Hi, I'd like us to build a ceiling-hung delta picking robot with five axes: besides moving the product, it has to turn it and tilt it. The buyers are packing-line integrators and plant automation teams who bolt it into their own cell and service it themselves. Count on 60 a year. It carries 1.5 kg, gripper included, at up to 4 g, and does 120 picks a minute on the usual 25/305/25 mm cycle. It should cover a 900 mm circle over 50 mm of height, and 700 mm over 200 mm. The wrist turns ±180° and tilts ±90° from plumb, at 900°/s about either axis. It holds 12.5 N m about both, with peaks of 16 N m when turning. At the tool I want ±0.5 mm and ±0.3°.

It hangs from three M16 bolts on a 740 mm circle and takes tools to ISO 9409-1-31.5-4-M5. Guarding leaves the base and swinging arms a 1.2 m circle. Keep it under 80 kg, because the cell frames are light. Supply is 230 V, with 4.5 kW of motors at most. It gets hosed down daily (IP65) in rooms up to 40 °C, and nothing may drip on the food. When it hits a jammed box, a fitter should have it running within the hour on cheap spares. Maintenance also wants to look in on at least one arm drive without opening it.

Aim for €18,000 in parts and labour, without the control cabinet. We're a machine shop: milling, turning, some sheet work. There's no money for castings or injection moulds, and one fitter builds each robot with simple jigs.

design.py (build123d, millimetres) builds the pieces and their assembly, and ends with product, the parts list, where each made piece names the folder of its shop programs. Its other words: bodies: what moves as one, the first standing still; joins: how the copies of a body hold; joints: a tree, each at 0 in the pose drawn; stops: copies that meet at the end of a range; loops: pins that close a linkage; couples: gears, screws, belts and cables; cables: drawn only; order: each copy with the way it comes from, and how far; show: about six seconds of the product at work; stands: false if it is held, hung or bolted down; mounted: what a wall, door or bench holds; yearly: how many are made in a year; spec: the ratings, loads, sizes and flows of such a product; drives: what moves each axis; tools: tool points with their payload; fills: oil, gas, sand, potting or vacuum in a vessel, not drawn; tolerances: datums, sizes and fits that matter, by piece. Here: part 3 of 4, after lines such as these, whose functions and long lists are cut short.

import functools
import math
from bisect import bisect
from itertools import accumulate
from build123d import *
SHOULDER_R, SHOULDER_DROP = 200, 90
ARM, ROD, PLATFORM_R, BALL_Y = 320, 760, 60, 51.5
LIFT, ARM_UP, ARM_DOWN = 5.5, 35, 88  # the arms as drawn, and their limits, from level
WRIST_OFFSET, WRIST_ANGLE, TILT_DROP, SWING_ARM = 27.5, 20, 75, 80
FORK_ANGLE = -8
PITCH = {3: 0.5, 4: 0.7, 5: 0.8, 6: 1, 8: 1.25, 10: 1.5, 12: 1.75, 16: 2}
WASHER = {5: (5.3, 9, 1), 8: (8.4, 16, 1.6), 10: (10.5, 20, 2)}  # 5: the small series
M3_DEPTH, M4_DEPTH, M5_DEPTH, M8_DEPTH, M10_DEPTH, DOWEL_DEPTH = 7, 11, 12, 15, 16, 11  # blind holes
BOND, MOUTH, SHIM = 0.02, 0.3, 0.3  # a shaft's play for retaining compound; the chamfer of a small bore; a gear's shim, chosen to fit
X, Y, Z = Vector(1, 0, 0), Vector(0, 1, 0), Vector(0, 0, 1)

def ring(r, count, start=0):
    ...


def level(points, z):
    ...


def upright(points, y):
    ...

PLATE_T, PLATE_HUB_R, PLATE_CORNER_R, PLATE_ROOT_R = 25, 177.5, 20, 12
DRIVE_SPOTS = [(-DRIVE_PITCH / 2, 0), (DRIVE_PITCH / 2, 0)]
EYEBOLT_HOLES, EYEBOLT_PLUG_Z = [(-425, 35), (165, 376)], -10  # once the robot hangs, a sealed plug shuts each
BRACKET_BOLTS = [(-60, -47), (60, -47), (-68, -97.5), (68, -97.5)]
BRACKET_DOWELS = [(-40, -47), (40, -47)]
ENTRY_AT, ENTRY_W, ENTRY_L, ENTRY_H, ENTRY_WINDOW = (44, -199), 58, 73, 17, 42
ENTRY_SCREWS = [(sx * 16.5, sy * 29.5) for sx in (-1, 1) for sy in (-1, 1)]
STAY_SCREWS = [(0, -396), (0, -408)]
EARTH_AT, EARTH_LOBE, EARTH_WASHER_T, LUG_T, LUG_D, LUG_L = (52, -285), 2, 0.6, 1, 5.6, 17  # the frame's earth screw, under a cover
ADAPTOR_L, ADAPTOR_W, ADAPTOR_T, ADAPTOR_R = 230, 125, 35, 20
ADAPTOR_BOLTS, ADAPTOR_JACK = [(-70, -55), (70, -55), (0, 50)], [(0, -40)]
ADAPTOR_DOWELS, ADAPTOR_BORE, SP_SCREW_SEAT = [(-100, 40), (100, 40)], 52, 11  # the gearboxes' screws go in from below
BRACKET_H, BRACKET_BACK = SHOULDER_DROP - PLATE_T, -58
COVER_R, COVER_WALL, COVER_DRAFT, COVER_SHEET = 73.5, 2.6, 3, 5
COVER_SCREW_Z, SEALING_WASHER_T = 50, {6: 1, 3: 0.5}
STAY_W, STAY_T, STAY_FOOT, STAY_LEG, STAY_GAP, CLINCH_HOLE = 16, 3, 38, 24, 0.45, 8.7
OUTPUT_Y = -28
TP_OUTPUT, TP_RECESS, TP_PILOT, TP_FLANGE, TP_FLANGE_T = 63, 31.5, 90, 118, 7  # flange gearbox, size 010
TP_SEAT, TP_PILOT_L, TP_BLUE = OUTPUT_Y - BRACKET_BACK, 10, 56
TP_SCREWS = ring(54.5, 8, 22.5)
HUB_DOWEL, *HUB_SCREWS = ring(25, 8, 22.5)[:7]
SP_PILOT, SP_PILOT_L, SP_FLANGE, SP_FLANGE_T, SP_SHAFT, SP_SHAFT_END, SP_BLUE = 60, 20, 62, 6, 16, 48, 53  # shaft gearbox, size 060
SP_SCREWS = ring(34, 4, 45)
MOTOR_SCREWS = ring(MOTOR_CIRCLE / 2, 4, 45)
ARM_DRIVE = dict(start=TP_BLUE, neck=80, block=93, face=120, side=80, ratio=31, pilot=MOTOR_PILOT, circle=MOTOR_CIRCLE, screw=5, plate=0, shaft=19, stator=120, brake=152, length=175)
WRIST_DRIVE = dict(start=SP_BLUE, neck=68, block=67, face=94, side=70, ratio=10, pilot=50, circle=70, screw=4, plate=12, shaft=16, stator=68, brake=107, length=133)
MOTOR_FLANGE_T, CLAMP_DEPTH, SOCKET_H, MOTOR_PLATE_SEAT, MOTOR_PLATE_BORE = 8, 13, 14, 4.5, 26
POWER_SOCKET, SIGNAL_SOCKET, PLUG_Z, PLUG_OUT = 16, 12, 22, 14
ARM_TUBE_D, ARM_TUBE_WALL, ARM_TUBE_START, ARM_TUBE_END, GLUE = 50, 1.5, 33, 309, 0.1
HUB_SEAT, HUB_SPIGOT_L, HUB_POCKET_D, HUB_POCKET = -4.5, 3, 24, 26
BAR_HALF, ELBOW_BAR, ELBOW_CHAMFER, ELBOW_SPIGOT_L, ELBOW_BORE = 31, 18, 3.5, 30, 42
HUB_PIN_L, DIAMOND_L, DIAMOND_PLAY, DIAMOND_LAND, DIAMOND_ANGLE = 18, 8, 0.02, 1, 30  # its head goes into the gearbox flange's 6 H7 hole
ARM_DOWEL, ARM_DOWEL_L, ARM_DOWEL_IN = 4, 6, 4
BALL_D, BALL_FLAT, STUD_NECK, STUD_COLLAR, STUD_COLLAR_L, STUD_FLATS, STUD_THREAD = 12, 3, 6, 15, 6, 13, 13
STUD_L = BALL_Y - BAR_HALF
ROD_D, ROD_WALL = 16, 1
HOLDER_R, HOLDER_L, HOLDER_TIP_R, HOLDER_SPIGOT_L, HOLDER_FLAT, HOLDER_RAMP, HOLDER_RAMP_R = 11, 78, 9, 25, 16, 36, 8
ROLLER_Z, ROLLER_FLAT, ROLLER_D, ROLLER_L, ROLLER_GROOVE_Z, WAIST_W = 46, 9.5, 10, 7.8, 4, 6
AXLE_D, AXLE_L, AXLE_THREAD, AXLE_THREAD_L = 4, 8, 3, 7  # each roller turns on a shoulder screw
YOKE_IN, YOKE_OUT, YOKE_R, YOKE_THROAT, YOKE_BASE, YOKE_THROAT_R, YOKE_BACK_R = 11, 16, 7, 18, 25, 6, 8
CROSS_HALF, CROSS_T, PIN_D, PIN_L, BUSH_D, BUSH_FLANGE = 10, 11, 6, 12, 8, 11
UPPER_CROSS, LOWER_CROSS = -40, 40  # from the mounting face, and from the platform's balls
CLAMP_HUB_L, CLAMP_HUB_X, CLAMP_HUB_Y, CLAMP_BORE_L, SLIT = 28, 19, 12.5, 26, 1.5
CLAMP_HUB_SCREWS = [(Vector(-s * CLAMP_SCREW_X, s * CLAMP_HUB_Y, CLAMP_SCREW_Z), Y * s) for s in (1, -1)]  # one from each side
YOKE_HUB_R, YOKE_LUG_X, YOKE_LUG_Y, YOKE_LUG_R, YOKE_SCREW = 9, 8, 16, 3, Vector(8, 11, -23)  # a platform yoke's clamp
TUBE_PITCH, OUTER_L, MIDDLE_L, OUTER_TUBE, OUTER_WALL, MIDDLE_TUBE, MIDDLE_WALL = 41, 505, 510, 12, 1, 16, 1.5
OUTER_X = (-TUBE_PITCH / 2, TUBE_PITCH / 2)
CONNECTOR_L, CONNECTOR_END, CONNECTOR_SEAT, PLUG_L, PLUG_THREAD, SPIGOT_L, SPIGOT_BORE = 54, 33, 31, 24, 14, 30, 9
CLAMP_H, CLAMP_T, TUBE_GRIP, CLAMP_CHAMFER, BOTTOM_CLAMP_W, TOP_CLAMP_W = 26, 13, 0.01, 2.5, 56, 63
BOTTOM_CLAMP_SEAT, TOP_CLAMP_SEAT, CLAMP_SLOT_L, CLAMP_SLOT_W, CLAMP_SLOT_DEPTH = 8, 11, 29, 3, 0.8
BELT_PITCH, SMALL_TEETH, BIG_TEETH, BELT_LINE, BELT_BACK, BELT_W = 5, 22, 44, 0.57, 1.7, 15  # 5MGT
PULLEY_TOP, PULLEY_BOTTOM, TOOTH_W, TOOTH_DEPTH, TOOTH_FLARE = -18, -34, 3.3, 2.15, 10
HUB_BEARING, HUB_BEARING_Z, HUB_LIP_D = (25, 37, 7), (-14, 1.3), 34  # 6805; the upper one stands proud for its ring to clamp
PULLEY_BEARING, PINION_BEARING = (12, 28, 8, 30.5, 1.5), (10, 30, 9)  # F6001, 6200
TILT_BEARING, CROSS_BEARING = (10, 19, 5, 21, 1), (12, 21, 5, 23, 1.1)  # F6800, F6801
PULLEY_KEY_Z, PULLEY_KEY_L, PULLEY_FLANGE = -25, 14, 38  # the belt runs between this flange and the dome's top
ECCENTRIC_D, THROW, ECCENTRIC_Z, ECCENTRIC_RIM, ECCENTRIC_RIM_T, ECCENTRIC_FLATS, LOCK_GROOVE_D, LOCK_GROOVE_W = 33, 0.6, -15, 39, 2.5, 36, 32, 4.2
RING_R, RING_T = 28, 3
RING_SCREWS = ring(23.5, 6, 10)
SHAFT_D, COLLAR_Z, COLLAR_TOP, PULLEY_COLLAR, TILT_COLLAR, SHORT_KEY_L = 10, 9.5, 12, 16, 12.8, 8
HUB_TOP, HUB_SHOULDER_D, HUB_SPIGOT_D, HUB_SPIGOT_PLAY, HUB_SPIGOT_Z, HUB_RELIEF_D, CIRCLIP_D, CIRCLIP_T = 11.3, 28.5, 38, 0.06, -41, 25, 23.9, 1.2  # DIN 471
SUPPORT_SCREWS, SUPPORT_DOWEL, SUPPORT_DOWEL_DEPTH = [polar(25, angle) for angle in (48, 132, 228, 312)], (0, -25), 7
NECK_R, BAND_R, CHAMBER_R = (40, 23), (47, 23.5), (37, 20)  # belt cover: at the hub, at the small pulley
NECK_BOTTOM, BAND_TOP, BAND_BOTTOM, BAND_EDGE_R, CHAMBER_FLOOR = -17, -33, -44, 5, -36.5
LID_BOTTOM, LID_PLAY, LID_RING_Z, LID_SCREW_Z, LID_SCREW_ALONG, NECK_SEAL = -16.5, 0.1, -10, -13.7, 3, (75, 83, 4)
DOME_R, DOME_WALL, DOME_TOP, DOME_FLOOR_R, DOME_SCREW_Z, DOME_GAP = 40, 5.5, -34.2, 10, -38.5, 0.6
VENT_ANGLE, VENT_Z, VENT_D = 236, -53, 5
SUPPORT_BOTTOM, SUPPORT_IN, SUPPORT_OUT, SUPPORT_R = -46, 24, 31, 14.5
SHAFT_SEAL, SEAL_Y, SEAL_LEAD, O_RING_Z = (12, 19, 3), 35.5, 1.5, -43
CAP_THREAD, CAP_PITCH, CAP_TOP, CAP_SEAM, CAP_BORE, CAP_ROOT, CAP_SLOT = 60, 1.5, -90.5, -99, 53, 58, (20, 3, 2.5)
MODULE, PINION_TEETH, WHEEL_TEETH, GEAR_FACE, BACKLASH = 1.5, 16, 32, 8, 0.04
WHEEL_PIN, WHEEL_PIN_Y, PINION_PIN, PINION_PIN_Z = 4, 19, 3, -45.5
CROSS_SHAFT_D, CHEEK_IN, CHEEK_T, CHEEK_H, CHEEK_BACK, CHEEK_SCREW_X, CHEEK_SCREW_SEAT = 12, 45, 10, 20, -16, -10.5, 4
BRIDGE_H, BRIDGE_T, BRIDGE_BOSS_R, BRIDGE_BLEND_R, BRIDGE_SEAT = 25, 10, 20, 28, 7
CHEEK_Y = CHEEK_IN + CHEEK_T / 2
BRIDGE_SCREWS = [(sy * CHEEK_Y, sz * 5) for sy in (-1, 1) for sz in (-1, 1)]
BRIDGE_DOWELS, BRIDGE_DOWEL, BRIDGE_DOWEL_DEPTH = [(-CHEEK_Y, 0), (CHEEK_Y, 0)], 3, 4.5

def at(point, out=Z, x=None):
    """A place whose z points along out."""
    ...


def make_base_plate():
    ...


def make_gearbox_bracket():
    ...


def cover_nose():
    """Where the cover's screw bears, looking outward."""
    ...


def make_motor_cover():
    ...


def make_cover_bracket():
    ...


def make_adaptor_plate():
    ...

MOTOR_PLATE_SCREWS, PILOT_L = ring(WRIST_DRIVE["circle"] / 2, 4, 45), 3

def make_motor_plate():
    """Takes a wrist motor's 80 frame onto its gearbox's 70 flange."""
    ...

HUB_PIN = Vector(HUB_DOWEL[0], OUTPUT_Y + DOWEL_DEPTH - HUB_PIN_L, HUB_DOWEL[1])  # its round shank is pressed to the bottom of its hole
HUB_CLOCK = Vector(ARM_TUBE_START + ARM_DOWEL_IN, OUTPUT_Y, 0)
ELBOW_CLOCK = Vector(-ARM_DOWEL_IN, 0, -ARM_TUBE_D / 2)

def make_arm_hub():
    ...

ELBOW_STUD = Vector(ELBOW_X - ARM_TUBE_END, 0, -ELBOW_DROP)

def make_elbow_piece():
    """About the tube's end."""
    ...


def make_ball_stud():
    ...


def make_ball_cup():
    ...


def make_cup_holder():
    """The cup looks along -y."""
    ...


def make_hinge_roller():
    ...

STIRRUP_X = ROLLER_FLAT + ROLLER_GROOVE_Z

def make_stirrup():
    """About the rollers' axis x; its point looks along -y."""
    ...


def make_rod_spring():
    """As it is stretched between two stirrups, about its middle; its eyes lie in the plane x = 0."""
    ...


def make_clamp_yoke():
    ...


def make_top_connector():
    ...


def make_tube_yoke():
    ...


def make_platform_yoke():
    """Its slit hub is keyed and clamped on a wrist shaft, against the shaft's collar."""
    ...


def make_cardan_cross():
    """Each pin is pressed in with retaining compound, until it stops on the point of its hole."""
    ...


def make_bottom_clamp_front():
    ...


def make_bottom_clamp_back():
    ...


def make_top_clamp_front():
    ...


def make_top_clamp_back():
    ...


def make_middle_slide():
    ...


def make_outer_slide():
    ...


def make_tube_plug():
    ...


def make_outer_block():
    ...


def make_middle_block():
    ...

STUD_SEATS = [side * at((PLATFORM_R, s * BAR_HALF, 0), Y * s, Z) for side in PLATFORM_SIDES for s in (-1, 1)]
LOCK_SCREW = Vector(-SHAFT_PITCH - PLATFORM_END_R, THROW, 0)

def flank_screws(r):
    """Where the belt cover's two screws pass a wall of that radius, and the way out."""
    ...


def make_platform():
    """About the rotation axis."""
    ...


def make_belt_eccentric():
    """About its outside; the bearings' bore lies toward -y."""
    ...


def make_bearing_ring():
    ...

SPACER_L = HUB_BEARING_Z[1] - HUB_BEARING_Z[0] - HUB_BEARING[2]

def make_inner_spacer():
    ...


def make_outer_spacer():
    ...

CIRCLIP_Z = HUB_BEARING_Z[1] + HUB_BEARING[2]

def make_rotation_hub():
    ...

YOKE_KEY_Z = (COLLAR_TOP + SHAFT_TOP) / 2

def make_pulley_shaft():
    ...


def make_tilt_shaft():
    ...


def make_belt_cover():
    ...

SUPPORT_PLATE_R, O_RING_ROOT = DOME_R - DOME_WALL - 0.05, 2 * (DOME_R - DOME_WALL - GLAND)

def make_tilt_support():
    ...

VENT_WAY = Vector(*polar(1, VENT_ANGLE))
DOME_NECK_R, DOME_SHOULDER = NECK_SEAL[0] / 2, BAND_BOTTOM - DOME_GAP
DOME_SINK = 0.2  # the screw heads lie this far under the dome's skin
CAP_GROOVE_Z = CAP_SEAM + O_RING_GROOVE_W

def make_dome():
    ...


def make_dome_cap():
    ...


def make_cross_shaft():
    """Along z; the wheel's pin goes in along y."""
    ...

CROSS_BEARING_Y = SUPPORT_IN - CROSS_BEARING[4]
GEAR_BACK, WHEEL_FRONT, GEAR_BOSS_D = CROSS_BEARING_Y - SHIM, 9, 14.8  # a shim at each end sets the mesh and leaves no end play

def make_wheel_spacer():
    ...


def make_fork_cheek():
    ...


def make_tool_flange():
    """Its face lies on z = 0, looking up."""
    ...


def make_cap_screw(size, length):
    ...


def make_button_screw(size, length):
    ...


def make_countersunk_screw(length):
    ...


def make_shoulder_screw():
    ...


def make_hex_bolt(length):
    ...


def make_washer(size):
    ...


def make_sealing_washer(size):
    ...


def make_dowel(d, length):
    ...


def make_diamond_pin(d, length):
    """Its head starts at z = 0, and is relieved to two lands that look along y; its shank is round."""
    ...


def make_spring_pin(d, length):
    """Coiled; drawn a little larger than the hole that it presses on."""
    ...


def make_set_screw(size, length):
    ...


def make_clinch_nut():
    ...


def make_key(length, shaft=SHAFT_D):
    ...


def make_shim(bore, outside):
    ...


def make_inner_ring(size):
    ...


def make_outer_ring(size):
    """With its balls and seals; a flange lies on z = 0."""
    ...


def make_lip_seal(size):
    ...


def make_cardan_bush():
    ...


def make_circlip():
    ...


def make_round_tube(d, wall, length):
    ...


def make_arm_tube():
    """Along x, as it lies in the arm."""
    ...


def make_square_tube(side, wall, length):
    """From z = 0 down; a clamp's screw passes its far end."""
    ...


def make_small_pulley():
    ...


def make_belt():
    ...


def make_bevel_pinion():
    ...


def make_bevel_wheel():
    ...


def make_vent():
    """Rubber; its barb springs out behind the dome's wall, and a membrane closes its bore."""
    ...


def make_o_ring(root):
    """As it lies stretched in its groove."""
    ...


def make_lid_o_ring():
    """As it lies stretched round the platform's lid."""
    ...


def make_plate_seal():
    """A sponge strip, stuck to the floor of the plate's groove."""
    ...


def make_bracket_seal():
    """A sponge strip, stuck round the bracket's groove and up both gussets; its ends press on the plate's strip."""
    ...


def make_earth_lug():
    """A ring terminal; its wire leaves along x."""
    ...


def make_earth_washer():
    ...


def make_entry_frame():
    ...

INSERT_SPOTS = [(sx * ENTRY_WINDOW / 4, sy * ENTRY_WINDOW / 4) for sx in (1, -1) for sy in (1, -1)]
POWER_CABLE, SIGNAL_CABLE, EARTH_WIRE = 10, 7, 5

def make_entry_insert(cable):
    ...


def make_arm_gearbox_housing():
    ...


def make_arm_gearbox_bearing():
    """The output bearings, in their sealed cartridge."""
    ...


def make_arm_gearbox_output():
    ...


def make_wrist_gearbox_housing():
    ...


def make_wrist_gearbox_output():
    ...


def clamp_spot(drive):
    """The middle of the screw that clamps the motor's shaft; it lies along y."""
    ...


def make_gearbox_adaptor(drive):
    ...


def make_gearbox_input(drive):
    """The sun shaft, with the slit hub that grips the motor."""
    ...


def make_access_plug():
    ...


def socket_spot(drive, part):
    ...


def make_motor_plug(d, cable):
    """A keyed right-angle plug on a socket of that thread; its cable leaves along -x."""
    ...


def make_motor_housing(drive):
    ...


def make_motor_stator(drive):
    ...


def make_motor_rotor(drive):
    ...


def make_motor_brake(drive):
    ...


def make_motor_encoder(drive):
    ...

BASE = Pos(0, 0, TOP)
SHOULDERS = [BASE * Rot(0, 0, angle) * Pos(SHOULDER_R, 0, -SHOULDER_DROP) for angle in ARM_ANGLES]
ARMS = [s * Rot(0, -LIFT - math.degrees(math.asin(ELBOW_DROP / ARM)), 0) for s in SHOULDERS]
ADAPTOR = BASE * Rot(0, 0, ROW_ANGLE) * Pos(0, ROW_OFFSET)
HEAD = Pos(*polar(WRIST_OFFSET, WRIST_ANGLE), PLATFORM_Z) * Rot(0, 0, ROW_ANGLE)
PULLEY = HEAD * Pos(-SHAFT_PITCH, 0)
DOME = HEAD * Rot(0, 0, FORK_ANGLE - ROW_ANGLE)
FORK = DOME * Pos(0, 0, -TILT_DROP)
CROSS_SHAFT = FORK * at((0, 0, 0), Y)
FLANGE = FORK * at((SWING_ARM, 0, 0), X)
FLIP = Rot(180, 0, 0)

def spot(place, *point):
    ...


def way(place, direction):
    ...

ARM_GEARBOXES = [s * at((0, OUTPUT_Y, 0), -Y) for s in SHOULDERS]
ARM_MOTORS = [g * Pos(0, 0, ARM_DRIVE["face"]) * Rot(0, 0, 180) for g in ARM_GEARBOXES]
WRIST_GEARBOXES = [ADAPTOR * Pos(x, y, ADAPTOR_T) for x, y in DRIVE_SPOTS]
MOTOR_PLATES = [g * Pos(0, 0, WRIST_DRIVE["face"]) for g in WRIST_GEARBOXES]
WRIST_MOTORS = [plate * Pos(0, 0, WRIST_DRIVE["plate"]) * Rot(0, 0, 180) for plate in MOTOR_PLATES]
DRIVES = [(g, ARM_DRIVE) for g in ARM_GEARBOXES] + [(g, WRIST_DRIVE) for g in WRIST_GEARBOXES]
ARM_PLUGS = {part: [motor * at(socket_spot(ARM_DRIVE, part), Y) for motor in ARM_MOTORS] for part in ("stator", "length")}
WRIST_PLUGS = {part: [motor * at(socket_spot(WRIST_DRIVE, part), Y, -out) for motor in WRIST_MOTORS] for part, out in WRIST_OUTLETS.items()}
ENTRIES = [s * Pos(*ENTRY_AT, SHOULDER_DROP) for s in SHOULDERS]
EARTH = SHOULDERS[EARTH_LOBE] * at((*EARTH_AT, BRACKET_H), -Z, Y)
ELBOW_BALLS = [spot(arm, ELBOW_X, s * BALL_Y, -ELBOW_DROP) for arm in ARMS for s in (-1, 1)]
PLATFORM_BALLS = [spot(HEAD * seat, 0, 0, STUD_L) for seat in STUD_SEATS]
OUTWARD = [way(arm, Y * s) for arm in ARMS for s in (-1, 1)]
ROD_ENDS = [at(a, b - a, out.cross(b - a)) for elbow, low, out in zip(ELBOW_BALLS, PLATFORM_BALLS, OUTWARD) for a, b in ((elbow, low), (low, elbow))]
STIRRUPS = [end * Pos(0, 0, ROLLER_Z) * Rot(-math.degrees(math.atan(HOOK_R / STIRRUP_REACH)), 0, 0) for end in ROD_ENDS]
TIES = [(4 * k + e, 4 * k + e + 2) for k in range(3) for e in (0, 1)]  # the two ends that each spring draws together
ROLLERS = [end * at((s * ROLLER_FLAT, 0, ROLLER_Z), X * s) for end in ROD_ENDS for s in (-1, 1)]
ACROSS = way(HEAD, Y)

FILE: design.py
UPPER_CENTRES = [spot(ADAPTOR, x, y, UPPER_CROSS) for x, y in DRIVE_SPOTS]
LOWER_CENTRES = [spot(place, 0, 0, LOWER_CROSS) for place in (PULLEY, HEAD)]
UPPERS = [at(a, a - b, ACROSS.cross(a - b)) for a, b in zip(UPPER_CENTRES, LOWER_CENTRES)]
LOWERS = [at(b, a - b, ACROSS.cross(a - b)) for a, b in zip(UPPER_CENTRES, LOWER_CENTRES)]
CLAMP_YOKES = [at(a, -Z, ACROSS) for a in UPPER_CENTRES]
PLATFORM_YOKES = [at(b, Z, ACROSS) for b in LOWER_CENTRES]
TUBE_YOKES = [lower * FLIP for lower in LOWERS]
YOKES = [*CLAMP_YOKES, *UPPERS, *TUBE_YOKES, *PLATFORM_YOKES]
EARS = [yoke * at((0, 0, 0), X * s) for yoke in YOKES for s in (-1, 1)]
CROSSES = [at(p.position, way(p, X).cross(ACROSS), way(p, X)) for p in UPPERS + LOWERS]
BOTTOM_CLAMPS = [upper * Pos(0, 0, CLAMP_H / 2 - CONNECTOR_SEAT - OUTER_L) for upper in UPPERS]
TOP_CLAMPS = [lower * Pos(0, 0, YOKE_BASE + MIDDLE_L - CLAMP_H / 2) for lower in LOWERS]
FRONT = Rot(0, 0, 180)
SPINDLES = [at(place.position, Z, ACROSS) for place in (PULLEY, HEAD)]
PULLEY_BEARINGS = [PULLEY * Pos(0, 0, COLLAR_Z) * FLIP, PULLEY * Pos(0, 0, ECCENTRIC_Z - PULLEY_BEARING[4])]
TILT_BEARING_SEAT, PINION_BEARING_SEAT = DOME * Pos(0, 0, COLLAR_Z) * FLIP, DOME * Pos(0, 0, HUB_SPIGOT_Z)
COVER_SCREW_SEATS = [HEAD * at(*screw) for screw in flank_screws(NECK_R[0])]
CROSS_BEARINGS = [FORK * at((0, s * CROSS_BEARING_Y, 0), Y * s) for s in (-1, 1)]
CHEEKS = [FORK * Pos(0, s * CHEEK_Y, 0) for s in (-1, 1)]


def copies(piece, places):
    return [place * piece for place in places]


def each(places, points, out=Z):
    return [place * at(p, out) for place in places for p in points]


CONNECTOR_SEATS = each(UPPERS, [(x, 0, -YOKE_BASE) for x in OUTER_X])
BOTTOM_CLAMP_SEATS = each(BOTTOM_CLAMPS, [(x, -BOTTOM_CLAMP_SEAT, 0) for x in OUTER_X], -Y)
TOP_CLAMP_SEATS = each(TOP_CLAMPS, [(0, -TOP_CLAMP_SEAT, 0)], -Y)
ON_WASHER = [(0, 0, WASHER[5][2])]
SPARE_INSERTS = each(ENTRIES, level(INSERT_SPOTS[2:], 0))  # the last one takes the earth wire


if __name__ == "__main__":
    cover = make_motor_cover()
    assembly = Compound(children=[
        BASE * make_base_plate(),  # Base plate-1
        *copies(make_set_screw(16, 12), each([BASE], level(EYEBOLT_HOLES, EYEBOLT_PLUG_Z))),  # Eyebolt plug
        *copies(make_plate_seal(), SHOULDERS),  # Plate seal
        *copies(make_gearbox_bracket(), SHOULDERS),  # Gearbox bracket
        *copies(make_bracket_seal(), SHOULDERS),  # Bracket seal
        *copies(make_dowel(8, 24), each(SHOULDERS, level(BRACKET_DOWELS, BRACKET_H - 9))),  # Bracket dowel
        *copies(make_washer(10), each(SHOULDERS, level(BRACKET_BOLTS, SHOULDER_DROP))),  # Bracket washer
        *copies(make_hex_bolt(40), each(SHOULDERS, level(BRACKET_BOLTS, SHOULDER_DROP + WASHER[10][2]))),  # Bracket bolt
        *copies(make_arm_gearbox_housing(), ARM_GEARBOXES),  # Arm gearbox housing
        *copies(make_arm_gearbox_bearing(), ARM_GEARBOXES),  # Arm gearbox bearing
        *copies(make_arm_gearbox_output(), each(ARMS, [(0, OUTPUT_Y, 0)], -Y)),  # Arm gearbox output
        *copies(make_gearbox_adaptor(ARM_DRIVE), ARM_GEARBOXES),  # Arm gearbox adaptor
        *copies(make_gearbox_input(ARM_DRIVE), ARM_GEARBOXES),  # Arm gearbox input
        *copies(make_cap_screw(5, 16), each(ARM_GEARBOXES, level(TP_SCREWS, TP_SEAT + TP_FLANGE_T))),  # Arm gearbox screw
        *copies(make_motor_housing(ARM_DRIVE), ARM_MOTORS),  # Arm motor housing
        *copies(make_motor_stator(ARM_DRIVE), ARM_MOTORS),  # Arm motor stator
        *copies(make_motor_rotor(ARM_DRIVE), ARM_MOTORS),  # Arm motor rotor
        *copies(make_motor_brake(ARM_DRIVE), ARM_MOTORS),  # Arm motor brake
        *copies(make_motor_encoder(ARM_DRIVE), ARM_MOTORS),  # Arm motor encoder
        *copies(make_cap_screw(5, 20), each(ARM_MOTORS, level(MOTOR_SCREWS, MOTOR_FLANGE_T))),  # Arm motor screw
        *copies(make_motor_plug(POWER_SOCKET, POWER_CABLE), ARM_PLUGS["stator"] + WRIST_PLUGS["stator"]),  # Power plug
        *copies(make_motor_plug(SIGNAL_SOCKET, SIGNAL_CABLE), ARM_PLUGS["length"] + WRIST_PLUGS["length"]),  # Encoder plug
        *copies(make_motor_plug(SIGNAL_SOCKET, SIGNAL_CABLE), WRIST_PLUGS["brake"]),  # Brake plug
        *copies(make_entry_frame(), ENTRIES),  # Cable entry frame
        *copies(make_entry_insert(POWER_CABLE), each(ENTRIES, level(INSERT_SPOTS[:1], 0))),  # Power cable insert
        *copies(make_entry_insert(SIGNAL_CABLE), each(ENTRIES, level(INSERT_SPOTS[1:2], 0))),  # Encoder cable insert
        *copies(make_entry_insert(0), SPARE_INSERTS[:-1]),  # Blank insert
        SPARE_INSERTS[-1] * make_entry_insert(EARTH_WIRE),  # Earth wire insert-1
        EARTH * make_earth_washer(),  # Earth washer-1
        EARTH * Pos(0, 0, EARTH_WASHER_T) * make_earth_lug(),  # Earth lug-1
        EARTH * Pos(0, 0, EARTH_WASHER_T + LUG_T) * make_cap_screw(5, 10),  # Earth screw-1
        *copies(make_cap_screw(5, 20), each(ENTRIES, level(ENTRY_SCREWS, ENTRY_H - 6))),  # Entry screw
        *copies(make_cover_bracket(), SHOULDERS),  # Cover bracket
        *copies(make_clinch_nut(), [s * cover_nose() * Pos(0, 0, -COVER_WALL - STAY_GAP - STAY_T) * FLIP for s in SHOULDERS]),  # Cover nut
        *copies(make_cap_screw(5, 12), each(SHOULDERS, level(STAY_SCREWS, BRACKET_H - STAY_T), -Z)),  # Cover bracket screw
        SHOULDERS[0] * cover,  # Clear motor cover-1
        *copies(cover, SHOULDERS[1:]),  # Motor cover
        *copies(make_sealing_washer(6), [s * cover_nose() for s in SHOULDERS]),  # Cover washer
        *copies(make_button_screw(6, 12), [s * cover_nose() * Pos(0, 0, SEALING_WASHER_T[6]) for s in SHOULDERS]),  # Cover screw
        ADAPTOR * make_adaptor_plate(),  # Adaptor plate-1
        *copies(make_dowel(6, 16), each([ADAPTOR], level(ADAPTOR_DOWELS, -10))),  # Adaptor dowel
        *copies(make_washer(8), each([ADAPTOR], level(ADAPTOR_BOLTS, -PLATE_T), -Z)),  # Adaptor washer
        *copies(make_cap_screw(8, 45), each([ADAPTOR], level(ADAPTOR_BOLTS, -PLATE_T - WASHER[8][2]), -Z)),  # Adaptor bolt
        *copies(make_wrist_gearbox_housing(), WRIST_GEARBOXES),  # Wrist gearbox housing
        *copies(make_wrist_gearbox_output(), WRIST_GEARBOXES),  # Wrist gearbox output
        *copies(make_gearbox_adaptor(WRIST_DRIVE), WRIST_GEARBOXES),  # Wrist gearbox adaptor
        *copies(make_gearbox_input(WRIST_DRIVE), WRIST_GEARBOXES),  # Wrist gearbox input
        *copies(make_cap_screw(5, 30), each(WRIST_GEARBOXES, level(SP_SCREWS, SP_SCREW_SEAT - ADAPTOR_T), -Z)),  # Wrist gearbox screw
        *copies(make_motor_plate(), MOTOR_PLATES),  # Motor plate
        *copies(make_cap_screw(4, 12), each(MOTOR_PLATES, level(MOTOR_PLATE_SCREWS, MOTOR_PLATE_SEAT))),  # Motor plate screw
        *copies(make_motor_housing(WRIST_DRIVE), WRIST_MOTORS),  # Wrist motor housing
        *copies(make_motor_stator(WRIST_DRIVE), WRIST_MOTORS),  # Wrist motor stator
        *copies(make_motor_rotor(WRIST_DRIVE), WRIST_MOTORS),  # Wrist motor rotor
        *copies(make_motor_brake(WRIST_DRIVE), WRIST_MOTORS),  # Wrist motor brake
        *copies(make_motor_encoder(WRIST_DRIVE), WRIST_MOTORS),  # Wrist motor encoder
        *copies(make_cap_screw(5, 16), each(WRIST_MOTORS, level(MOTOR_SCREWS, MOTOR_FLANGE_T))),  # Wrist motor screw
        *copies(make_cap_screw(5, 16), [g * at(clamp_spot(d) - Y * 6, -Y) for g, d in DRIVES]),  # Motor clamp screw
        *copies(make_access_plug(), [g * at(clamp_spot(d) - Y * d["side"] / 2, -Y) for g, d in DRIVES]),  # Access plug
        *copies(make_arm_hub(), ARMS),  # Arm hub
        *copies(make_diamond_pin(6, HUB_PIN_L), [arm * at(HUB_PIN, Y, HUB_PIN - Y * HUB_PIN.Y) for arm in ARMS]),  # Hub dowel

        *copies(make_cap_screw(6, 35), each(ARMS, upright(HUB_SCREWS, HUB_SEAT), Y)),  # Hub screw
        *copies(make_arm_tube(), ARMS),  # Arm tube
        *copies(make_dowel(ARM_DOWEL, ARM_DOWEL_L), [arm * dowel for arm in ARMS for dowel in (at(HUB_CLOCK, Y), at(ELBOW_CLOCK + X * ARM_TUBE_END))]),  # Arm dowel
        *copies(make_elbow_piece(), each(ARMS, [(ARM_TUBE_END, 0, 0)])),  # Elbow piece
        *copies(make_ball_stud(), [at(ball, out, Z) for ball, out in zip(ELBOW_BALLS + PLATFORM_BALLS, 2 * OUTWARD)]),  # Ball stud
        *copies(make_round_tube(ROD_D, ROD_WALL, ROD - 2 * HOLDER_L), each(ROD_ENDS[::2], [(0, 0, HOLDER_L)])),  # Rod tube
        *copies(make_cup_holder(), ROD_ENDS),  # Cup holder
        *copies(make_ball_cup(), each(ROD_ENDS, [(0, 0, 0)], Y)),  # Ball cup
        *copies(make_hinge_roller(), ROLLERS),  # Hinge roller
        *copies(make_shoulder_screw(), ROLLERS),  # Roller screw
        *copies(make_stirrup(), STIRRUPS),  # Stirrup
        *copies(make_rod_spring(), [ROD_ENDS[a] * at((0, -BALL_Y, ROLLER_Z), Y) for a, _ in TIES]),  # Rod spring
        *copies(make_clamp_yoke(), CLAMP_YOKES),  # Clamp yoke
        *copies(make_cap_screw(5, 25), [yoke * at(*screw) for yoke in CLAMP_YOKES for screw in CLAMP_HUB_SCREWS]),  # Yoke clamp screw
        *copies(make_top_connector(), UPPERS),  # Top connector
        *copies(make_tube_yoke(), TUBE_YOKES),  # Tube yoke
        *copies(make_platform_yoke(), PLATFORM_YOKES),  # Platform yoke
        *copies(make_cap_screw(4, 16), each(PLATFORM_YOKES, [YOKE_SCREW], X)),  # Platform yoke screw
        *copies(make_cardan_cross(), CROSSES),  # Cardan cross
        *copies(make_cardan_bush(), EARS),  # Cardan bush
        *copies(make_dowel(PIN_D, PIN_L), each(EARS, [(0, 0, YOKE_OUT - PIN_L)])),  # Cardan pin
        *copies(make_square_tube(OUTER_TUBE, OUTER_WALL, OUTER_L), each(UPPERS, [(x, 0, -CONNECTOR_SEAT) for x in OUTER_X])),  # Outer tube
        *copies(make_tube_plug(), each(UPPERS, [(x, 0, -CONNECTOR_SEAT) for x in OUTER_X])),  # Tube plug
        *copies(make_washer(5), CONNECTOR_SEATS + BOTTOM_CLAMP_SEATS + TOP_CLAMP_SEATS),  # Shaft washer
        *copies(make_cap_screw(5, 16), each(CONNECTOR_SEATS, ON_WASHER)),  # Connector screw
        *copies(make_square_tube(MIDDLE_TUBE, MIDDLE_WALL, MIDDLE_L), each(TUBE_YOKES, [(0, 0, -YOKE_BASE)])),  # Middle tube
        *copies(make_outer_block(), each(BOTTOM_CLAMPS, [(x, 0, 0) for x in OUTER_X])),  # Outer block
        *copies(make_middle_block(), TOP_CLAMPS),  # Middle block
        *copies(make_bottom_clamp_front(), [c * FRONT for c in BOTTOM_CLAMPS]),  # Bottom clamp front
        *copies(make_bottom_clamp_back(), BOTTOM_CLAMPS),  # Bottom clamp back
        *copies(make_middle_slide(), [c * side for c in BOTTOM_CLAMPS for side in (FRONT, Pos())]),  # Middle slide
        *copies(make_cap_screw(5, 20), each(BOTTOM_CLAMP_SEATS, ON_WASHER)),  # Bottom clamp screw
        *copies(make_top_clamp_front(), [c * FRONT for c in TOP_CLAMPS]),  # Top clamp front
        *copies(make_top_clamp_back(), TOP_CLAMPS),  # Top clamp back
        *copies(make_outer_slide(), [c * Pos(x, 0) * side for c in TOP_CLAMPS for side in (FRONT, Pos()) for x in OUTER_X]),  # Outer slide
        *copies(make_cap_screw(5, 25), each(TOP_CLAMP_SEATS, ON_WASHER)),  # Top clamp screw
        HEAD * make_platform(),  # Platform-1
        *copies(make_outer_ring(HUB_BEARING), each([HEAD], [(0, 0, z) for z in HUB_BEARING_Z])),  # Hub bearing outer
        *copies(make_inner_ring(HUB_BEARING), each([HEAD], [(0, 0, z) for z in HUB_BEARING_Z])),  # Hub bearing inner
        HEAD * Pos(0, 0, HUB_BEARING_Z[1] - SPACER_L) * make_outer_spacer(),  # Outer spacer-1
        HEAD * Pos(0, 0, HUB_BEARING_Z[1] - SPACER_L) * make_inner_spacer(),  # Inner spacer-1
        HEAD * Pos(0, 0, CIRCLIP_Z) * make_bearing_ring(),  # Bearing ring-1
        *copies(make_button_screw(3, 8), each([HEAD], level(RING_SCREWS, CIRCLIP_Z + RING_T))),  # Ring screw
        PULLEY * Pos(0, THROW) * make_belt_eccentric(),  # Belt eccentric-1
        HEAD * at(LOCK_SCREW, -X) * make_set_screw(4, 5),  # Eccentric set screw-1
        *copies(make_outer_ring(PULLEY_BEARING), PULLEY_BEARINGS),  # Pulley bearing outer
        *copies(make_inner_ring(PULLEY_BEARING), PULLEY_BEARINGS),  # Pulley bearing inner
        SPINDLES[0] * make_pulley_shaft(),  # Pulley shaft-1
        SPINDLES[0] * Pos(0, 0, PULLEY_KEY_Z) * make_key(PULLEY_KEY_L, PULLEY_BEARING[0]),  # Pulley key-1
        SPINDLES[0] * make_small_pulley(),  # Small pulley-1
        *copies(make_key(SHORT_KEY_L), [spindle * Pos(0, 0, YOKE_KEY_Z) for spindle in SPINDLES]),  # Yoke key
        HEAD * make_belt(),  # Belt-1
        HEAD * make_belt_cover(),  # Belt cover-1
        *copies(make_sealing_washer(3), COVER_SCREW_SEATS),  # Belt cover washer
        *copies(make_button_screw(3, 8), each(COVER_SCREW_SEATS, [(0, 0, SEALING_WASHER_T[3])])),  # Belt cover screw
        HEAD * Pos(0, 0, LID_RING_Z) * make_lid_o_ring(),  # Lid O-ring-1
        HEAD * Pos(0, 0, BAND_BOTTOM) * make_lip_seal(NECK_SEAL),  # Neck seal-1
        DOME * make_rotation_hub(),  # Rotation hub-1
        DOME * Pos(0, 0, CIRCLIP_Z) * make_circlip(),  # Hub circlip-1
        TILT_BEARING_SEAT * make_outer_ring(TILT_BEARING),  # Tilt bearing outer-1
        TILT_BEARING_SEAT * make_inner_ring(TILT_BEARING),  # Tilt bearing inner-1
        PINION_BEARING_SEAT * make_outer_ring(PINION_BEARING),  # Pinion bearing outer-1
        PINION_BEARING_SEAT * make_inner_ring(PINION_BEARING),  # Pinion bearing inner-1
        SPINDLES[1] * make_tilt_shaft(),  # Tilt shaft-1
        HEAD * Pos(0, 0, HUB_SPIGOT_Z - SHIM) * make_shim(SHAFT_D, 16),  # Pinion shim-1
        HEAD * Pos(0, 0, -TILT_DROP) * make_bevel_pinion(),  # Bevel pinion-1
        HEAD * at((-9, 0, PINION_PIN_Z), X) * make_spring_pin(PINION_PIN, 18),  # Pinion pin-1
        DOME * make_tilt_support(),  # Tilt support-1
        DOME * Pos(*SUPPORT_DOWEL, PULLEY_BOTTOM - 6) * make_dowel(4, 12),  # Support dowel-1
        DOME * Pos(0, 0, O_RING_Z) * make_o_ring(O_RING_ROOT),  # Dome O-ring-1
        *copies(make_cap_screw(4, 20), each([DOME], level(SUPPORT_SCREWS, SUPPORT_BOTTOM), -Z)),  # Support screw
        *copies(make_outer_ring(CROSS_BEARING), CROSS_BEARINGS),  # Cross bearing outer
        *copies(make_inner_ring(CROSS_BEARING), CROSS_BEARINGS),  # Cross bearing inner
        *copies(make_lip_seal(SHAFT_SEAL), [FORK * at((0, s * SEAL_Y, 0), Y * s) for s in (-1, 1)]),  # Lip seal
        DOME * make_dome(),  # Dome-1
        DOME * make_dome_cap(),  # Dome cap-1
        DOME * Pos(0, 0, (CAP_SEAM + CAP_GROOVE_Z) / 2) * make_o_ring(CAP_ROOT),  # Cap O-ring-1
        *copies(make_countersunk_screw(8), [DOME * at((s * (DOME_NECK_R - DOME_SINK), 0, DOME_SCREW_Z), X * s) for s in (-1, 1)]),  # Dome screw
        DOME * at(VENT_WAY * DOME_R + Z * VENT_Z, VENT_WAY) * make_vent(),  # Vent-1
        CROSS_SHAFT * make_cross_shaft(),  # Cross shaft-1
        CROSS_SHAFT * make_bevel_wheel(),  # Bevel wheel-1
        CROSS_SHAFT * make_wheel_spacer(),  # Wheel spacer-1
        *copies(make_shim(CROSS_SHAFT_D, 15), [FORK * at((0, s * GEAR_BACK, 0), Y * s) for s in (-1, 1)]),  # Wheel shim
        FORK * Pos(0, WHEEL_PIN_Y, -12) * make_spring_pin(WHEEL_PIN, 24),  # Wheel pin-1
        *copies(make_key(SHORT_KEY_L), each([CROSS_SHAFT], [(0, 0, s * CHEEK_Y) for s in (-1, 1)])),  # Cheek key
        *copies(make_fork_cheek(), CHEEKS),  # Fork cheek
        *copies(make_cap_screw(4, 16), each(CHEEKS, [(CHEEK_SCREW_X, 0, CHEEK_SCREW_SEAT - CHEEK_H / 2)], -Z)),  # Cheek screw
        *copies(make_dowel(BRIDGE_DOWEL, 8), each([FLANGE], level(BRIDGE_DOWELS, -BRIDGE_H - BRIDGE_DOWEL_DEPTH))),  # Flange dowel
        FLANGE * make_tool_flange(),  # Tool flange-1
        *copies(make_cap_screw(4, 16), each([FLANGE], level(BRIDGE_SCREWS, BRIDGE_SEAT - BRIDGE_H))),  # Flange screw
    ])


# ================================================================== the product
def n(piece, *numbers):
    return [f"{piece}-{k}" for k in numbers]


def nth(piece, k, count=1):
    """The k-th set of count copies, from 0."""
    return n(piece, *range(k * count + 1, (k + 1) * count + 1))


def sets(k, **counts):
    return [name for piece, count in counts.items() for name in nth(piece.replace("_", " "), k, count)]


def xyz(vector):
    return [round(v, 4) for v in vector]


def made(name, material, finish, **more):
    return {name: {"folder": name.lower().replace(" ", "_"), "material": material, "finish": finish, **more}}


def unit(name, **parts):
    """The parts of one bought unit, each with its finish, its grams and any tapped holes."""
    return {part.replace("_", " "): {"bought": name, "finish": finish, "grams": grams, **({"threads": holes} if holes else {})} for part, (finish, grams, *holes) in parts.items()}


def thread(size, start, end, male=False, pitch=None):
    return {"male": male, "d": size, "pitch": pitch or PITCH[size], "from": xyz(start), "to": xyz(end)}


def adaptor_threads(drive):
    plug = clamp_spot(drive) - Y * drive["side"] / 2
    return [*(thread(drive["screw"], (x, y, drive["face"]), (x, y, drive["face"] - 14)) for x, y in ring(drive["circle"] / 2, 4, 45)), thread(10, plug + Y * 2, plug + Y * 10, pitch=1)]


def clamp_thread(drive):
    return thread(5, clamp_spot(drive) + Y * SLIT / 2, clamp_spot(drive) + Y * 12)


def socket_thread(drive, part, d):
    return thread(d, socket_spot(drive, part) + Y * 4, socket_spot(drive, part) + Y * SOCKET_H, male=True, pitch=1)


ALU, HARD_ALU, ACETAL, STAINLESS = "aluminium 6061-T6", "aluminium 7075-T6", "acetal (POM)", "stainless steel 303"
BLACK, GREY, BRIGHT, BLUE, WHITE, CARBON = "#38383a anodised", "#47474a anodised", "aluminium", "#1616d8 paint", "white plastic", "#19191a plastic"
STANDARD = {
    "ISO2338 8x24": ["Bracket dowel"], "ISO2338 6x16": ["Adaptor dowel"], "ISO2338 6x12": ["Cardan pin"], "ISO2338 4x12": ["Support dowel"], "ISO2338 4x6": ["Arm dowel"], "ISO2338 3x8": ["Flange dowel"],
    "ISO4026 M4x5": ["Eccentric set screw"], "ISO4026 M16x12": ["Eyebolt plug"], "CLINCH M6": ["Cover nut"],
    "ISO4017 M10x40": ["Bracket bolt"], "ISO7089 M10": ["Bracket washer"], "ISO7089 M8": ["Adaptor washer"], "ISO4762 M8x45": ["Adaptor bolt"], "ISO4762 M6x35": ["Hub screw"],
    "ISO4762 M5x10": ["Earth screw"], "ISO4762 M5x12": ["Cover bracket screw"], "ISO4762 M5x16": ["Arm gearbox screw", "Wrist motor screw", "Motor clamp screw", "Connector screw"],
    "ISO4762 M5x20": ["Arm motor screw", "Entry screw", "Bottom clamp screw"], "ISO4762 M5x25": ["Top clamp screw", "Yoke clamp screw"], "ISO4762 M5x30": ["Wrist gearbox screw"],
    "ISO4762 M4x12": ["Motor plate screw"], "ISO4762 M4x16": ["Platform yoke screw", "Cheek screw", "Flange screw"], "ISO4762 M4x20": ["Support screw"],
    "ISO7380 M6x12": ["Cover screw"], "ISO7380 M3x8": ["Ring screw", "Belt cover screw"], "ISO10642 M3x8": ["Dome screw"],
    "BEARING 6805": ["Hub bearing outer", "Hub bearing inner"], "BEARING 6200": ["Pinion bearing outer", "Pinion bearing inner"],
}
PIECES = {
    **made("Base plate", ALU, BLACK), **made("Gearbox bracket", ALU, BLACK), **made("Adaptor plate", ALU, BLACK), **made("Cover bracket", "stainless steel 304", "stainless steel"),
    **made("Motor cover", "ABS", WHITE), **made("Clear motor cover", "PETG", "clear"), **made("Arm hub", HARD_ALU, BLACK),
    **made("Elbow piece", HARD_ALU, GREY, threads=[thread(8, ELBOW_STUD + Y * s * BAR_HALF, ELBOW_STUD + Y * s * (BAR_HALF - M8_DEPTH)) for s in (-1, 1)]),
    **made("Ball stud", "stainless steel 420", "stainless steel", threads=[thread(8, -Z * (STUD_L + 3), -Z * (STUD_L + STUD_THREAD), male=True)]),
    **made("Cup holder", HARD_ALU, BLACK), **made("Ball cup", ACETAL, "light grey plastic"), **made("Hinge roller", ACETAL, "light grey plastic"),
    **made("Stirrup", "stainless spring steel 301", "stainless steel"),
    **{k: v for name in ("Clamp yoke", "Top connector", "Tube yoke", "Platform yoke", "Cardan cross", "Rotation hub", "Tilt support") for k, v in made(name, HARD_ALU, BRIGHT).items()},
    **{k: v for name in ("Bottom clamp front", "Bottom clamp back", "Top clamp front", "Top clamp back") for k, v in made(name, HARD_ALU, BRIGHT).items()},
    **{k: v for name in ("Tube plug", "Inner spacer", "Outer spacer", "Wheel spacer", "Motor plate") for k, v in made(name, ALU, BRIGHT).items()},
    **{k: v for name in ("Middle slide", "Outer slide", "Outer block", "Middle block") for k, v in made(name, ACETAL, "grey plastic").items()},
    **made("Platform", HARD_ALU, BLACK, threads=[thread(8, seat.position, spot(seat, 0, 0, -M8_DEPTH)) for seat in STUD_SEATS]),
    **made("Bearing ring", ALU, BLACK), **made("Belt eccentric", HARD_ALU, BLACK), **made("Belt cover", ACETAL, WHITE), **made("Fork cheek", HARD_ALU, GREY), **made("Tool flange", HARD_ALU, GREY),
    **{k: v for name in ("Dome", "Dome cap") for k, v in made(name, ACETAL, WHITE, threads=[thread(CAP_THREAD, Z * CAP_TOP, Z * CAP_GROOVE_Z, male=name == "Dome cap", pitch=CAP_PITCH)]).items()},
    **made("Pulley shaft", STAINLESS, "stainless steel"), **made("Tilt shaft", STAINLESS, "stainless steel"), **made("Cross shaft", STAINLESS, "stainless steel"),
    **{piece: {"bought": size, "finish": "blackened steel" if piece == "Hub screw" else "stainless steel"} for size, pieces in STANDARD.items() for piece in pieces},
    **unit("planetary gearbox 31:1, flange output, size 010", Arm_gearbox_housing=(BLUE, 1000), Arm_gearbox_bearing=("blackened steel", 300), Arm_gearbox_adaptor=(BRIGHT, 750, *adaptor_threads(ARM_DRIVE)), Arm_gearbox_input=("steel", 300, clamp_thread(ARM_DRIVE)),
           Arm_gearbox_output=("steel", 1250, *(thread(6, (x, y, 0), (x, y, 14)) for x, y in HUB_SCREWS))),
    **unit("planetary gearbox 10:1, shaft output, tapped flange, size 060", Wrist_gearbox_housing=(BLUE, 850, *(thread(5, (x, y, 0), (x, y, SP_FLANGE_T)) for x, y in SP_SCREWS)),
           Wrist_gearbox_adaptor=(BRIGHT, 350, *adaptor_threads(WRIST_DRIVE)), Wrist_gearbox_input=("steel", 150, clamp_thread(WRIST_DRIVE)), Wrist_gearbox_output=("steel", 550)),
    **unit("AC servo motor 230 V 1000 W 3.2 Nm with 24 V brake and absolute encoder", Arm_motor_housing=("black paint", 850, socket_thread(ARM_DRIVE, "stator", POWER_SOCKET)), Arm_motor_stator=("copper", 1500), Arm_motor_rotor=("steel", 950), Arm_motor_brake=("black paint", 750), Arm_motor_encoder=("black plastic", 200, socket_thread(ARM_DRIVE, "length", SIGNAL_SOCKET))),
    **unit("AC servo motor 230 V 750 W 2.4 Nm with 24 V brake and absolute encoder, IP65 with shaft seal", Wrist_motor_housing=("black paint", 650, socket_thread(WRIST_DRIVE, "stator", POWER_SOCKET)), Wrist_motor_stator=("copper", 850), Wrist_motor_rotor=("steel", 650), Wrist_motor_brake=("black paint", 900, socket_thread(WRIST_DRIVE, "brake", SIGNAL_SOCKET)), Wrist_motor_encoder=("black plastic", 200, socket_thread(WRIST_DRIVE, "length", SIGNAL_SOCKET))),
    **unit("split cable entry frame 73 x 58 with four inserts", Cable_entry_frame=("#303032 plastic", 45), Power_cable_insert=("grey rubber", 8), Encoder_cable_insert=("grey rubber", 9), Earth_wire_insert=("grey rubber", 9), Blank_insert=("grey rubber", 10)),
    **unit("stainless flanged ball bearing F6001-2RS", Pulley_bearing_outer=("stainless steel", 17), Pulley_bearing_inner=("stainless steel", 6)),
    **unit("stainless flanged ball bearing F6800-2RS", Tilt_bearing_outer=("stainless steel", 4), Tilt_bearing_inner=("stainless steel", 2)),
    **unit("flanged ball bearing F6801-2RS", Cross_bearing_outer=("steel", 5), Cross_bearing_inner=("steel", 2)),
    **unit("keyed right-angle plug M16, power, earth and brake, 20 A, IP65", Power_plug=("nickel", 45, thread(POWER_SOCKET, Z * 6, Z * SOCKET_H, pitch=1))),
    **unit("keyed right-angle plug M12, 8 poles, shielded, IP65", Encoder_plug=("nickel", 25, thread(SIGNAL_SOCKET, Z * 6, Z * SOCKET_H, pitch=1))),
    **unit("keyed right-angle plug M12, 2 poles, 4 A, IP65", Brake_plug=("nickel", 25, thread(SIGNAL_SOCKET, Z * 6, Z * SOCKET_H, pitch=1))),
    "Rod spring": {"bought": "tension spring 2.2 x 15 x 43 with eyes, 8.1 N/mm", "material": "stainless spring steel 301", "finish": "stainless steel", "grams": 17},
    "Roller screw": {"bought": "socket shoulder screw 4 x 8, M3", "material": "stainless steel 304", "finish": "stainless steel", "grams": 1.8, "threads": [thread(AXLE_THREAD, (0, 0, 0), -Z * AXLE_THREAD_L, male=True)]},
    **{piece: {"bought": "self-adhesive closed-cell EPDM sponge strip 6 x 3, cut to length", "material": "foam", "finish": "black rubber", "grams": grams} for piece, grams in (("Plate seal", 2), ("Bracket seal", 1.2))},
    "Hub dowel": {"bought": "hardened diamond locating pin 6 x 18, press-fit shank m6, head 5.98 x 8 with lands of 1", "material": "stainless steel 420", "finish": "stainless steel", "grams": 3.2},
    "Access plug": {"bought": "screw plug M10x1", "material": "steel", "finish": "zinc steel", "grams": 4, "threads": [thread(10, -Z * 2, -Z * 6, male=True, pitch=1)]},
    "Arm tube": {"bought": "carbon fibre tube 50 x 47, cut to length and notched", "material": "carbon fibre", "finish": "#3d3d40 plastic", "grams": 98},
    "Rod tube": {"bought": "carbon fibre tube 16 x 14, cut to length", "material": "carbon fibre", "finish": CARBON, "grams": 44},
    "Outer tube": {"bought": "square carbon fibre tube 12 x 12 x 1, cross-wrapped, ground h7, cut to length and drilled", "material": "carbon fibre", "finish": "#262316 plastic", "grams": 34},
    "Middle tube": {"bought": "square carbon fibre tube 16 x 16 x 1.5, cross-wrapped, ground h7, cut to length and drilled", "material": "carbon fibre", "finish": CARBON, "grams": 68},
    "Cardan bush": {"bought": "flanged polymer plain bearing 6 x 8 x 6", "material": ACETAL, "finish": "dark grey plastic", "grams": 0.3},
    "Cover washer": {"bought": "sealing washer 6 x 10.5 x 1", "material": "rubber EPDM", "finish": "black rubber", "grams": 0.1},
    "Belt cover washer": {"bought": "sealing washer 3 x 5.7 x 0.5", "material": "rubber EPDM", "finish": "black rubber", "grams": 0.02},
    "Lip seal": {"bought": "rotary shaft seal 12 x 19 x 3 NBR, ribbed rubber outside", "material": "rubber NBR", "finish": "black rubber", "grams": 1},
    "Neck seal": {"bought": "rotary shaft seal 75 x 83 x 4 NBR, ribbed rubber outside", "material": "rubber NBR", "finish": "black rubber", "grams": 5},
    "Hub circlip": {"bought": "circlip DIN 471 25 x 1.2", "material": "stainless spring steel 301", "finish": "stainless steel", "grams": 2, "flexible": True},
    "Pulley key": {"bought": "parallel key DIN 6885 A 4 x 4 x 14", "material": "steel", "finish": "steel", "grams": 1.7},
    **{piece: {"bought": "parallel key DIN 6885 A 3 x 3 x 8", "material": "steel", "finish": "steel", "grams": 0.5} for piece in ("Yoke key", "Cheek key")},
    **{piece: {"bought": f"shim ring {size} x 0.3, from a graded set", "material": "steel", "finish": "steel", "grams": 0.2} for piece, size in (("Pinion shim", "10 x 16"), ("Wheel shim", "12 x 15"))},
    "Small pulley": {"bought": "timing pulley 22-5MGT-15 with one flange, hard anodised, keyed bore 12", "material": "aluminium", "finish": BRIGHT, "grams": 33},
    "Belt": {"bought": "timing belt 5MGT-300-15, polyurethane with carbon cord", "material": "TPU", "finish": "black rubber", "grams": 14},
    "Bevel pinion": {"bought": "case-hardened bevel gear module 1.5, 16 teeth, lapped as a pair, bore 10, cross-drilled", "material": "case-hardening steel 16MnCr5", "finish": "steel", "grams": 26},
    "Bevel wheel": {"bought": "case-hardened bevel gear module 1.5, 32 teeth, lapped as a pair, bore 12, cross-drilled", "material": "case-hardening steel 16MnCr5", "finish": "steel", "grams": 75},
    "Vent": {"bought": "barbed push-in membrane breather for a 5 mm hole", "material": "rubber EPDM", "finish": "#24246e plastic", "grams": 1},
    **{piece: {"bought": f"ORING {size}x1.5", "material": "rubber NBR", "finish": "black rubber"} for piece, size in (("Dome O-ring", 66), ("Cap O-ring", 57))},
    "Lid O-ring": {"bought": "O-ring 96 x 1.5 NBR", "material": "rubber NBR", "finish": "black rubber", "grams": 0.7},
    "Shaft washer": {"bought": "small washer ISO 7092, 5.3 x 9 x 1", "material": "stainless steel 304", "finish": "stainless steel", "grams": 0.3},
    "Earth washer": {"bought": "serrated washer DIN 6798 A, 5.3 x 10", "material": "stainless spring steel 301", "finish": "stainless steel", "grams": 0.2},
    "Earth lug": {"bought": "crimped ring terminal M5 for the 6 mm2 protective earth wire", "material": "copper", "finish": "nickel", "grams": 2},
    **{piece: {"bought": f"heavy coiled spring pin ISO 8748, {size}", "material": "stainless steel 420", "finish": "stainless steel", "grams": grams} for piece, size, grams in (("Pinion pin", "3 x 18", 0.9), ("Wheel pin", "4 x 24", 2))},
}

WRIST_AXES = ("rotation", "tilt")
BODIES = {"base": ["Base plate-1"]}
JOINTS, LOOPS, COUPLES, JOINS, STOPS, ORDER = [], [], [], [], [], []


def hinge(name, on, moves, point, axis, kind="hinge", **more):
    JOINTS.append({"name": name, "type": kind, "on": on, "moves": moves, "at": xyz(point), "axis": xyz(axis), **more})


def join(how, first, second):
    """Joins the copies in pairs; a single second copy takes them all."""
    JOINS.extend([a, b, how] for a, b in zip(first, second * len(first) if len(second) == 1 else second))


def lock(screws, pieces):
    """Threadlocker; each piece takes an equal share of the screws."""
    join("glue", screws, [piece for piece in pieces for _ in range(len(screws) // len(pieces))])


def put(names, direction=None, travel=0, **more):
    return {"put": names, **({"from": xyz(direction), "travel": travel} if direction else {}), **more}


def group(name, *steps):
    return {"group": name, "steps": list(steps)}


# ---- the three arms and their rods; one arm has its whole range while the other two stand in the middle of theirs.
# The controller's soft limits hold the platform in its work area, where each telescope keeps 20 mm or more of its stroke for braking.
MID_STROKE = LIFT + (ARM_DOWN - ARM_UP) / 2
for k, (shoulder, arm) in enumerate(zip(SHOULDERS, ARMS)):
    name, axis = f"arm {k + 1}", way(shoulder, Y)
    BODIES[name] = sets(k, Arm_hub=1, Arm_gearbox_output=1, Hub_dowel=1, Hub_screw=6, Arm_tube=1, Arm_dowel=2, Elbow_piece=1, Ball_stud=2)
    BODIES[f"{name} rotor"] = sets(k, Arm_motor_rotor=1, Arm_gearbox_input=1, Motor_clamp_screw=1)
    hinge(f"shoulder {k + 1}", "base", name, shoulder.position, axis, range=[LIFT - ARM_UP, LIFT + ARM_DOWN], after={f"shoulder {j + 1}": MID_STROKE for j in range(3) if j != k})
    hinge(f"motor {k + 1}", "base", f"{name} rotor", shoulder.position, axis)
    COUPLES.append({"follows": f"motor {k + 1}", "drive": f"shoulder {k + 1}", "ratio": ARM_DRIVE["ratio"], "between": sets(k, Arm_gearbox_input=1, Arm_gearbox_output=1), "unit": True})
    join("clamp", nth("Arm gearbox input", k), nth("Arm motor rotor", k))
    join("press", nth("Bracket dowel", k, 2), ["Base plate-1"])
    join("press", nth("Hub dowel", k), nth("Arm hub", k))
    join("press", nth("Arm dowel", k, 2), sets(k, Arm_hub=1, Elbow_piece=1))
    join("glue", sets(k, Plate_seal=1, Bracket_seal=1), ["Base plate-1", *nth("Gearbox bracket", k)])
    join("press", nth("Cover nut", k), nth("Cover bracket", k))
    join("glue", sets(k, Arm_hub=1, Elbow_piece=1), nth("Arm tube", k))
    lock(nth("Arm gearbox screw", k, 8), nth("Gearbox bracket", k))
    lock(nth("Hub screw", k, 6), nth("Arm gearbox output", k))
    lock(nth("Ball stud", k, 2), nth("Elbow piece", k))
join("press", nth("Adaptor dowel", 0, 2), ["Base plate-1"])
lock(nth("Eyebolt plug", 0, 2), ["Base plate-1"])  # thread sealant
# The ball joints, stirrups and cardans are passive: the closed loops set their angles, so they carry no range.
# A ball joint leans 47 degrees and a cardan bends 65 with nothing touching; the work area asks 42 and 41
for k, (elbow, low, out) in enumerate(zip(ELBOW_BALLS, PLATFORM_BALLS, OUTWARD)):
    name = f"rod {k + 1}"
    BODIES[name] = sets(k, Rod_tube=1, Cup_holder=2, Ball_cup=2, Hinge_roller=4, Roller_screw=4)
    hinge(f"elbow ball {k + 1}", f"arm {k // 2 + 1}", name, elbow, out, "ball")
    join("glue", nth("Cup holder", k, 2), nth("Rod tube", k))
    join("press", nth("Ball cup", k, 2), nth("Cup holder", k, 2))
    lock(nth("Roller screw", k, 4), nth("Cup holder", k, 2))
    if k:
        LOOPS.append({"type": "ball", "between": [name, "platform"], "at": xyz(low), "axis": xyz(out)})
    else:
        hinge("platform ball", name, "platform", low, out, "ball")
# A spring keeps its stretched length in every pose, so it moves as one body with its two stirrups. Its pull alone keeps the open cups on their balls
for k, (a, b) in enumerate(TIES):
    name = f"spring tie {k + 1}"
    BODIES[name] = [*n("Stirrup", a + 1, b + 1), f"Rod spring-{k + 1}"]
    hinge(f"stirrup {k + 1}", f"rod {a // 2 + 1}", name, STIRRUPS[a].position, way(STIRRUPS[a], X))
    LOOPS += [{"between": [name, f"rod {b // 2 + 1}"], "at": xyz(spot(STIRRUPS[b], x, 0, 0)), "axis": xyz(way(STIRRUPS[b], X))} for x in (-STIRRUP_X, STIRRUP_X)]
    join("linked", n("Stirrup", a + 1, b + 1), nth("Rod spring", k))

# ---- the wrist
BODIES["platform"] = [*sets(0, Platform=1, Hub_bearing_outer=2, Outer_spacer=1, Bearing_ring=1, Ring_screw=6, Belt_eccentric=1, Eccentric_set_screw=1, Pulley_bearing_outer=2, Belt=1, Belt_cover=1, Belt_cover_washer=2, Belt_cover_screw=2, Neck_seal=1), "Lid O-ring-1", *nth("Ball stud", 1, 6)]
BODIES["dome"] = sets(0, Rotation_hub=1, Hub_bearing_inner=2, Inner_spacer=1, Hub_circlip=1, Tilt_bearing_outer=1, Pinion_bearing_outer=1, Tilt_support=1, Support_screw=4, Cross_bearing_outer=2, Lip_seal=2, Dome=1, Dome_cap=1, Dome_screw=2, Vent=1, Support_dowel=1) + ["Dome O-ring-1", "Cap O-ring-1"]
BODIES["fork"] = sets(0, Tool_flange=1, Cross_shaft=1, Cross_bearing_inner=2, Bevel_wheel=1, Wheel_spacer=1, Wheel_shim=2, Wheel_pin=1, Cheek_key=2, Fork_cheek=2, Cheek_screw=2, Flange_dowel=2, Flange_screw=4)
BODIES["rotation spindle"] = sets(0, Pulley_shaft=1, Pulley_key=1, Small_pulley=1, Pulley_bearing_inner=2, Platform_yoke=1, Platform_yoke_screw=1, Yoke_key=1) + nth("Cardan bush", 6, 2)
BODIES["tilt spindle"] = sets(0, Tilt_shaft=1, Bevel_pinion=1, Pinion_pin=1, Pinion_shim=1, Tilt_bearing_inner=1, Pinion_bearing_inner=1) + sets(1, Platform_yoke=1, Platform_yoke_screw=1, Yoke_key=1) + nth("Cardan bush", 7, 2)
hinge("rotation", "platform", "dome", HEAD.position, Z, range=[-180 - FORK_ANGLE, 180 - FORK_ANGLE])
hinge("tilt", "dome", "fork", FORK.position, way(FORK, Y), range=[0, 180])
hinge("rotation spindle", "platform", "rotation spindle", PULLEY.position, Z)
hinge("tilt spindle", "dome", "tilt spindle", HEAD.position, Z)
COUPLES += [{"follows": "rotation spindle", "drive": "rotation", "ratio": BIG_TEETH / SMALL_TEETH, "between": ["Small pulley-1", "Rotation hub-1"], "belt": "Belt-1"},
            {"follows": "tilt spindle", "drive": "tilt", "ratio": -WHEEL_TEETH / PINION_TEETH, "between": ["Bevel pinion-1", "Bevel wheel-1"]}]
join("press", nth("Pulley bearing outer", 0, 2), ["Belt eccentric-1"])
join("press", sets(0, Tilt_bearing_outer=1, Pinion_bearing_outer=1, Hub_bearing_inner=2), ["Rotation hub-1"])
join("press", sets(0, Cross_bearing_outer=2, Support_dowel=1), ["Tilt support-1"])
join("press", sets(0, Lip_seal=2, Neck_seal=1), ["Dome-1", "Dome-1", "Belt cover-1"])
join("press", nth("Flange dowel", 0, 2), nth("Fork cheek", 0, 2))

join("snap", ["Vent-1", "Hub circlip-1"], ["Dome-1", "Rotation hub-1"])
# Retaining compound, of the kind that can be pressed apart, holds the inner rings, and keeps pulley and gears from working on their keys and pins.
join("glue", sets(0, Pulley_bearing_inner=2, Small_pulley=1), ["Pulley shaft-1"])
join("glue", sets(0, Tilt_bearing_inner=1, Pinion_bearing_inner=1, Bevel_pinion=1), ["Tilt shaft-1"])
join("glue", sets(0, Cross_bearing_inner=2, Bevel_wheel=1), ["Cross shaft-1"])
join("press", ["Pinion pin-1", "Wheel pin-1"], ["Tilt shaft-1", "Cross shaft-1"])
WRIST_SHAFTS = ["Pulley shaft-1", "Tilt shaft-1"]
join("press", sets(0, Yoke_key=2, Pulley_key=1, Cheek_key=2), [*WRIST_SHAFTS, "Pulley shaft-1", "Cross shaft-1", "Cross shaft-1"])
join("clamp", nth("Platform yoke", 0, 2), WRIST_SHAFTS)
lock(nth("Platform yoke screw", 0, 2), nth("Platform yoke", 0, 2))
lock(nth("Ball stud", 1, 6) + sets(0, Ring_screw=6, Eccentric_set_screw=1, Belt_cover_screw=2), ["Platform-1"])
lock(nth("Support screw", 0, 4), ["Rotation hub-1"])
lock(nth("Dome screw", 0, 2), ["Tilt support-1"])
lock(nth("Cheek screw", 0, 2), nth("Fork cheek", 0, 2))
lock(nth("Flange screw", 0, 4), nth("Fork cheek", 0, 2))
join("clamp", nth("Fork cheek", 0, 2), ["Cross shaft-1"])
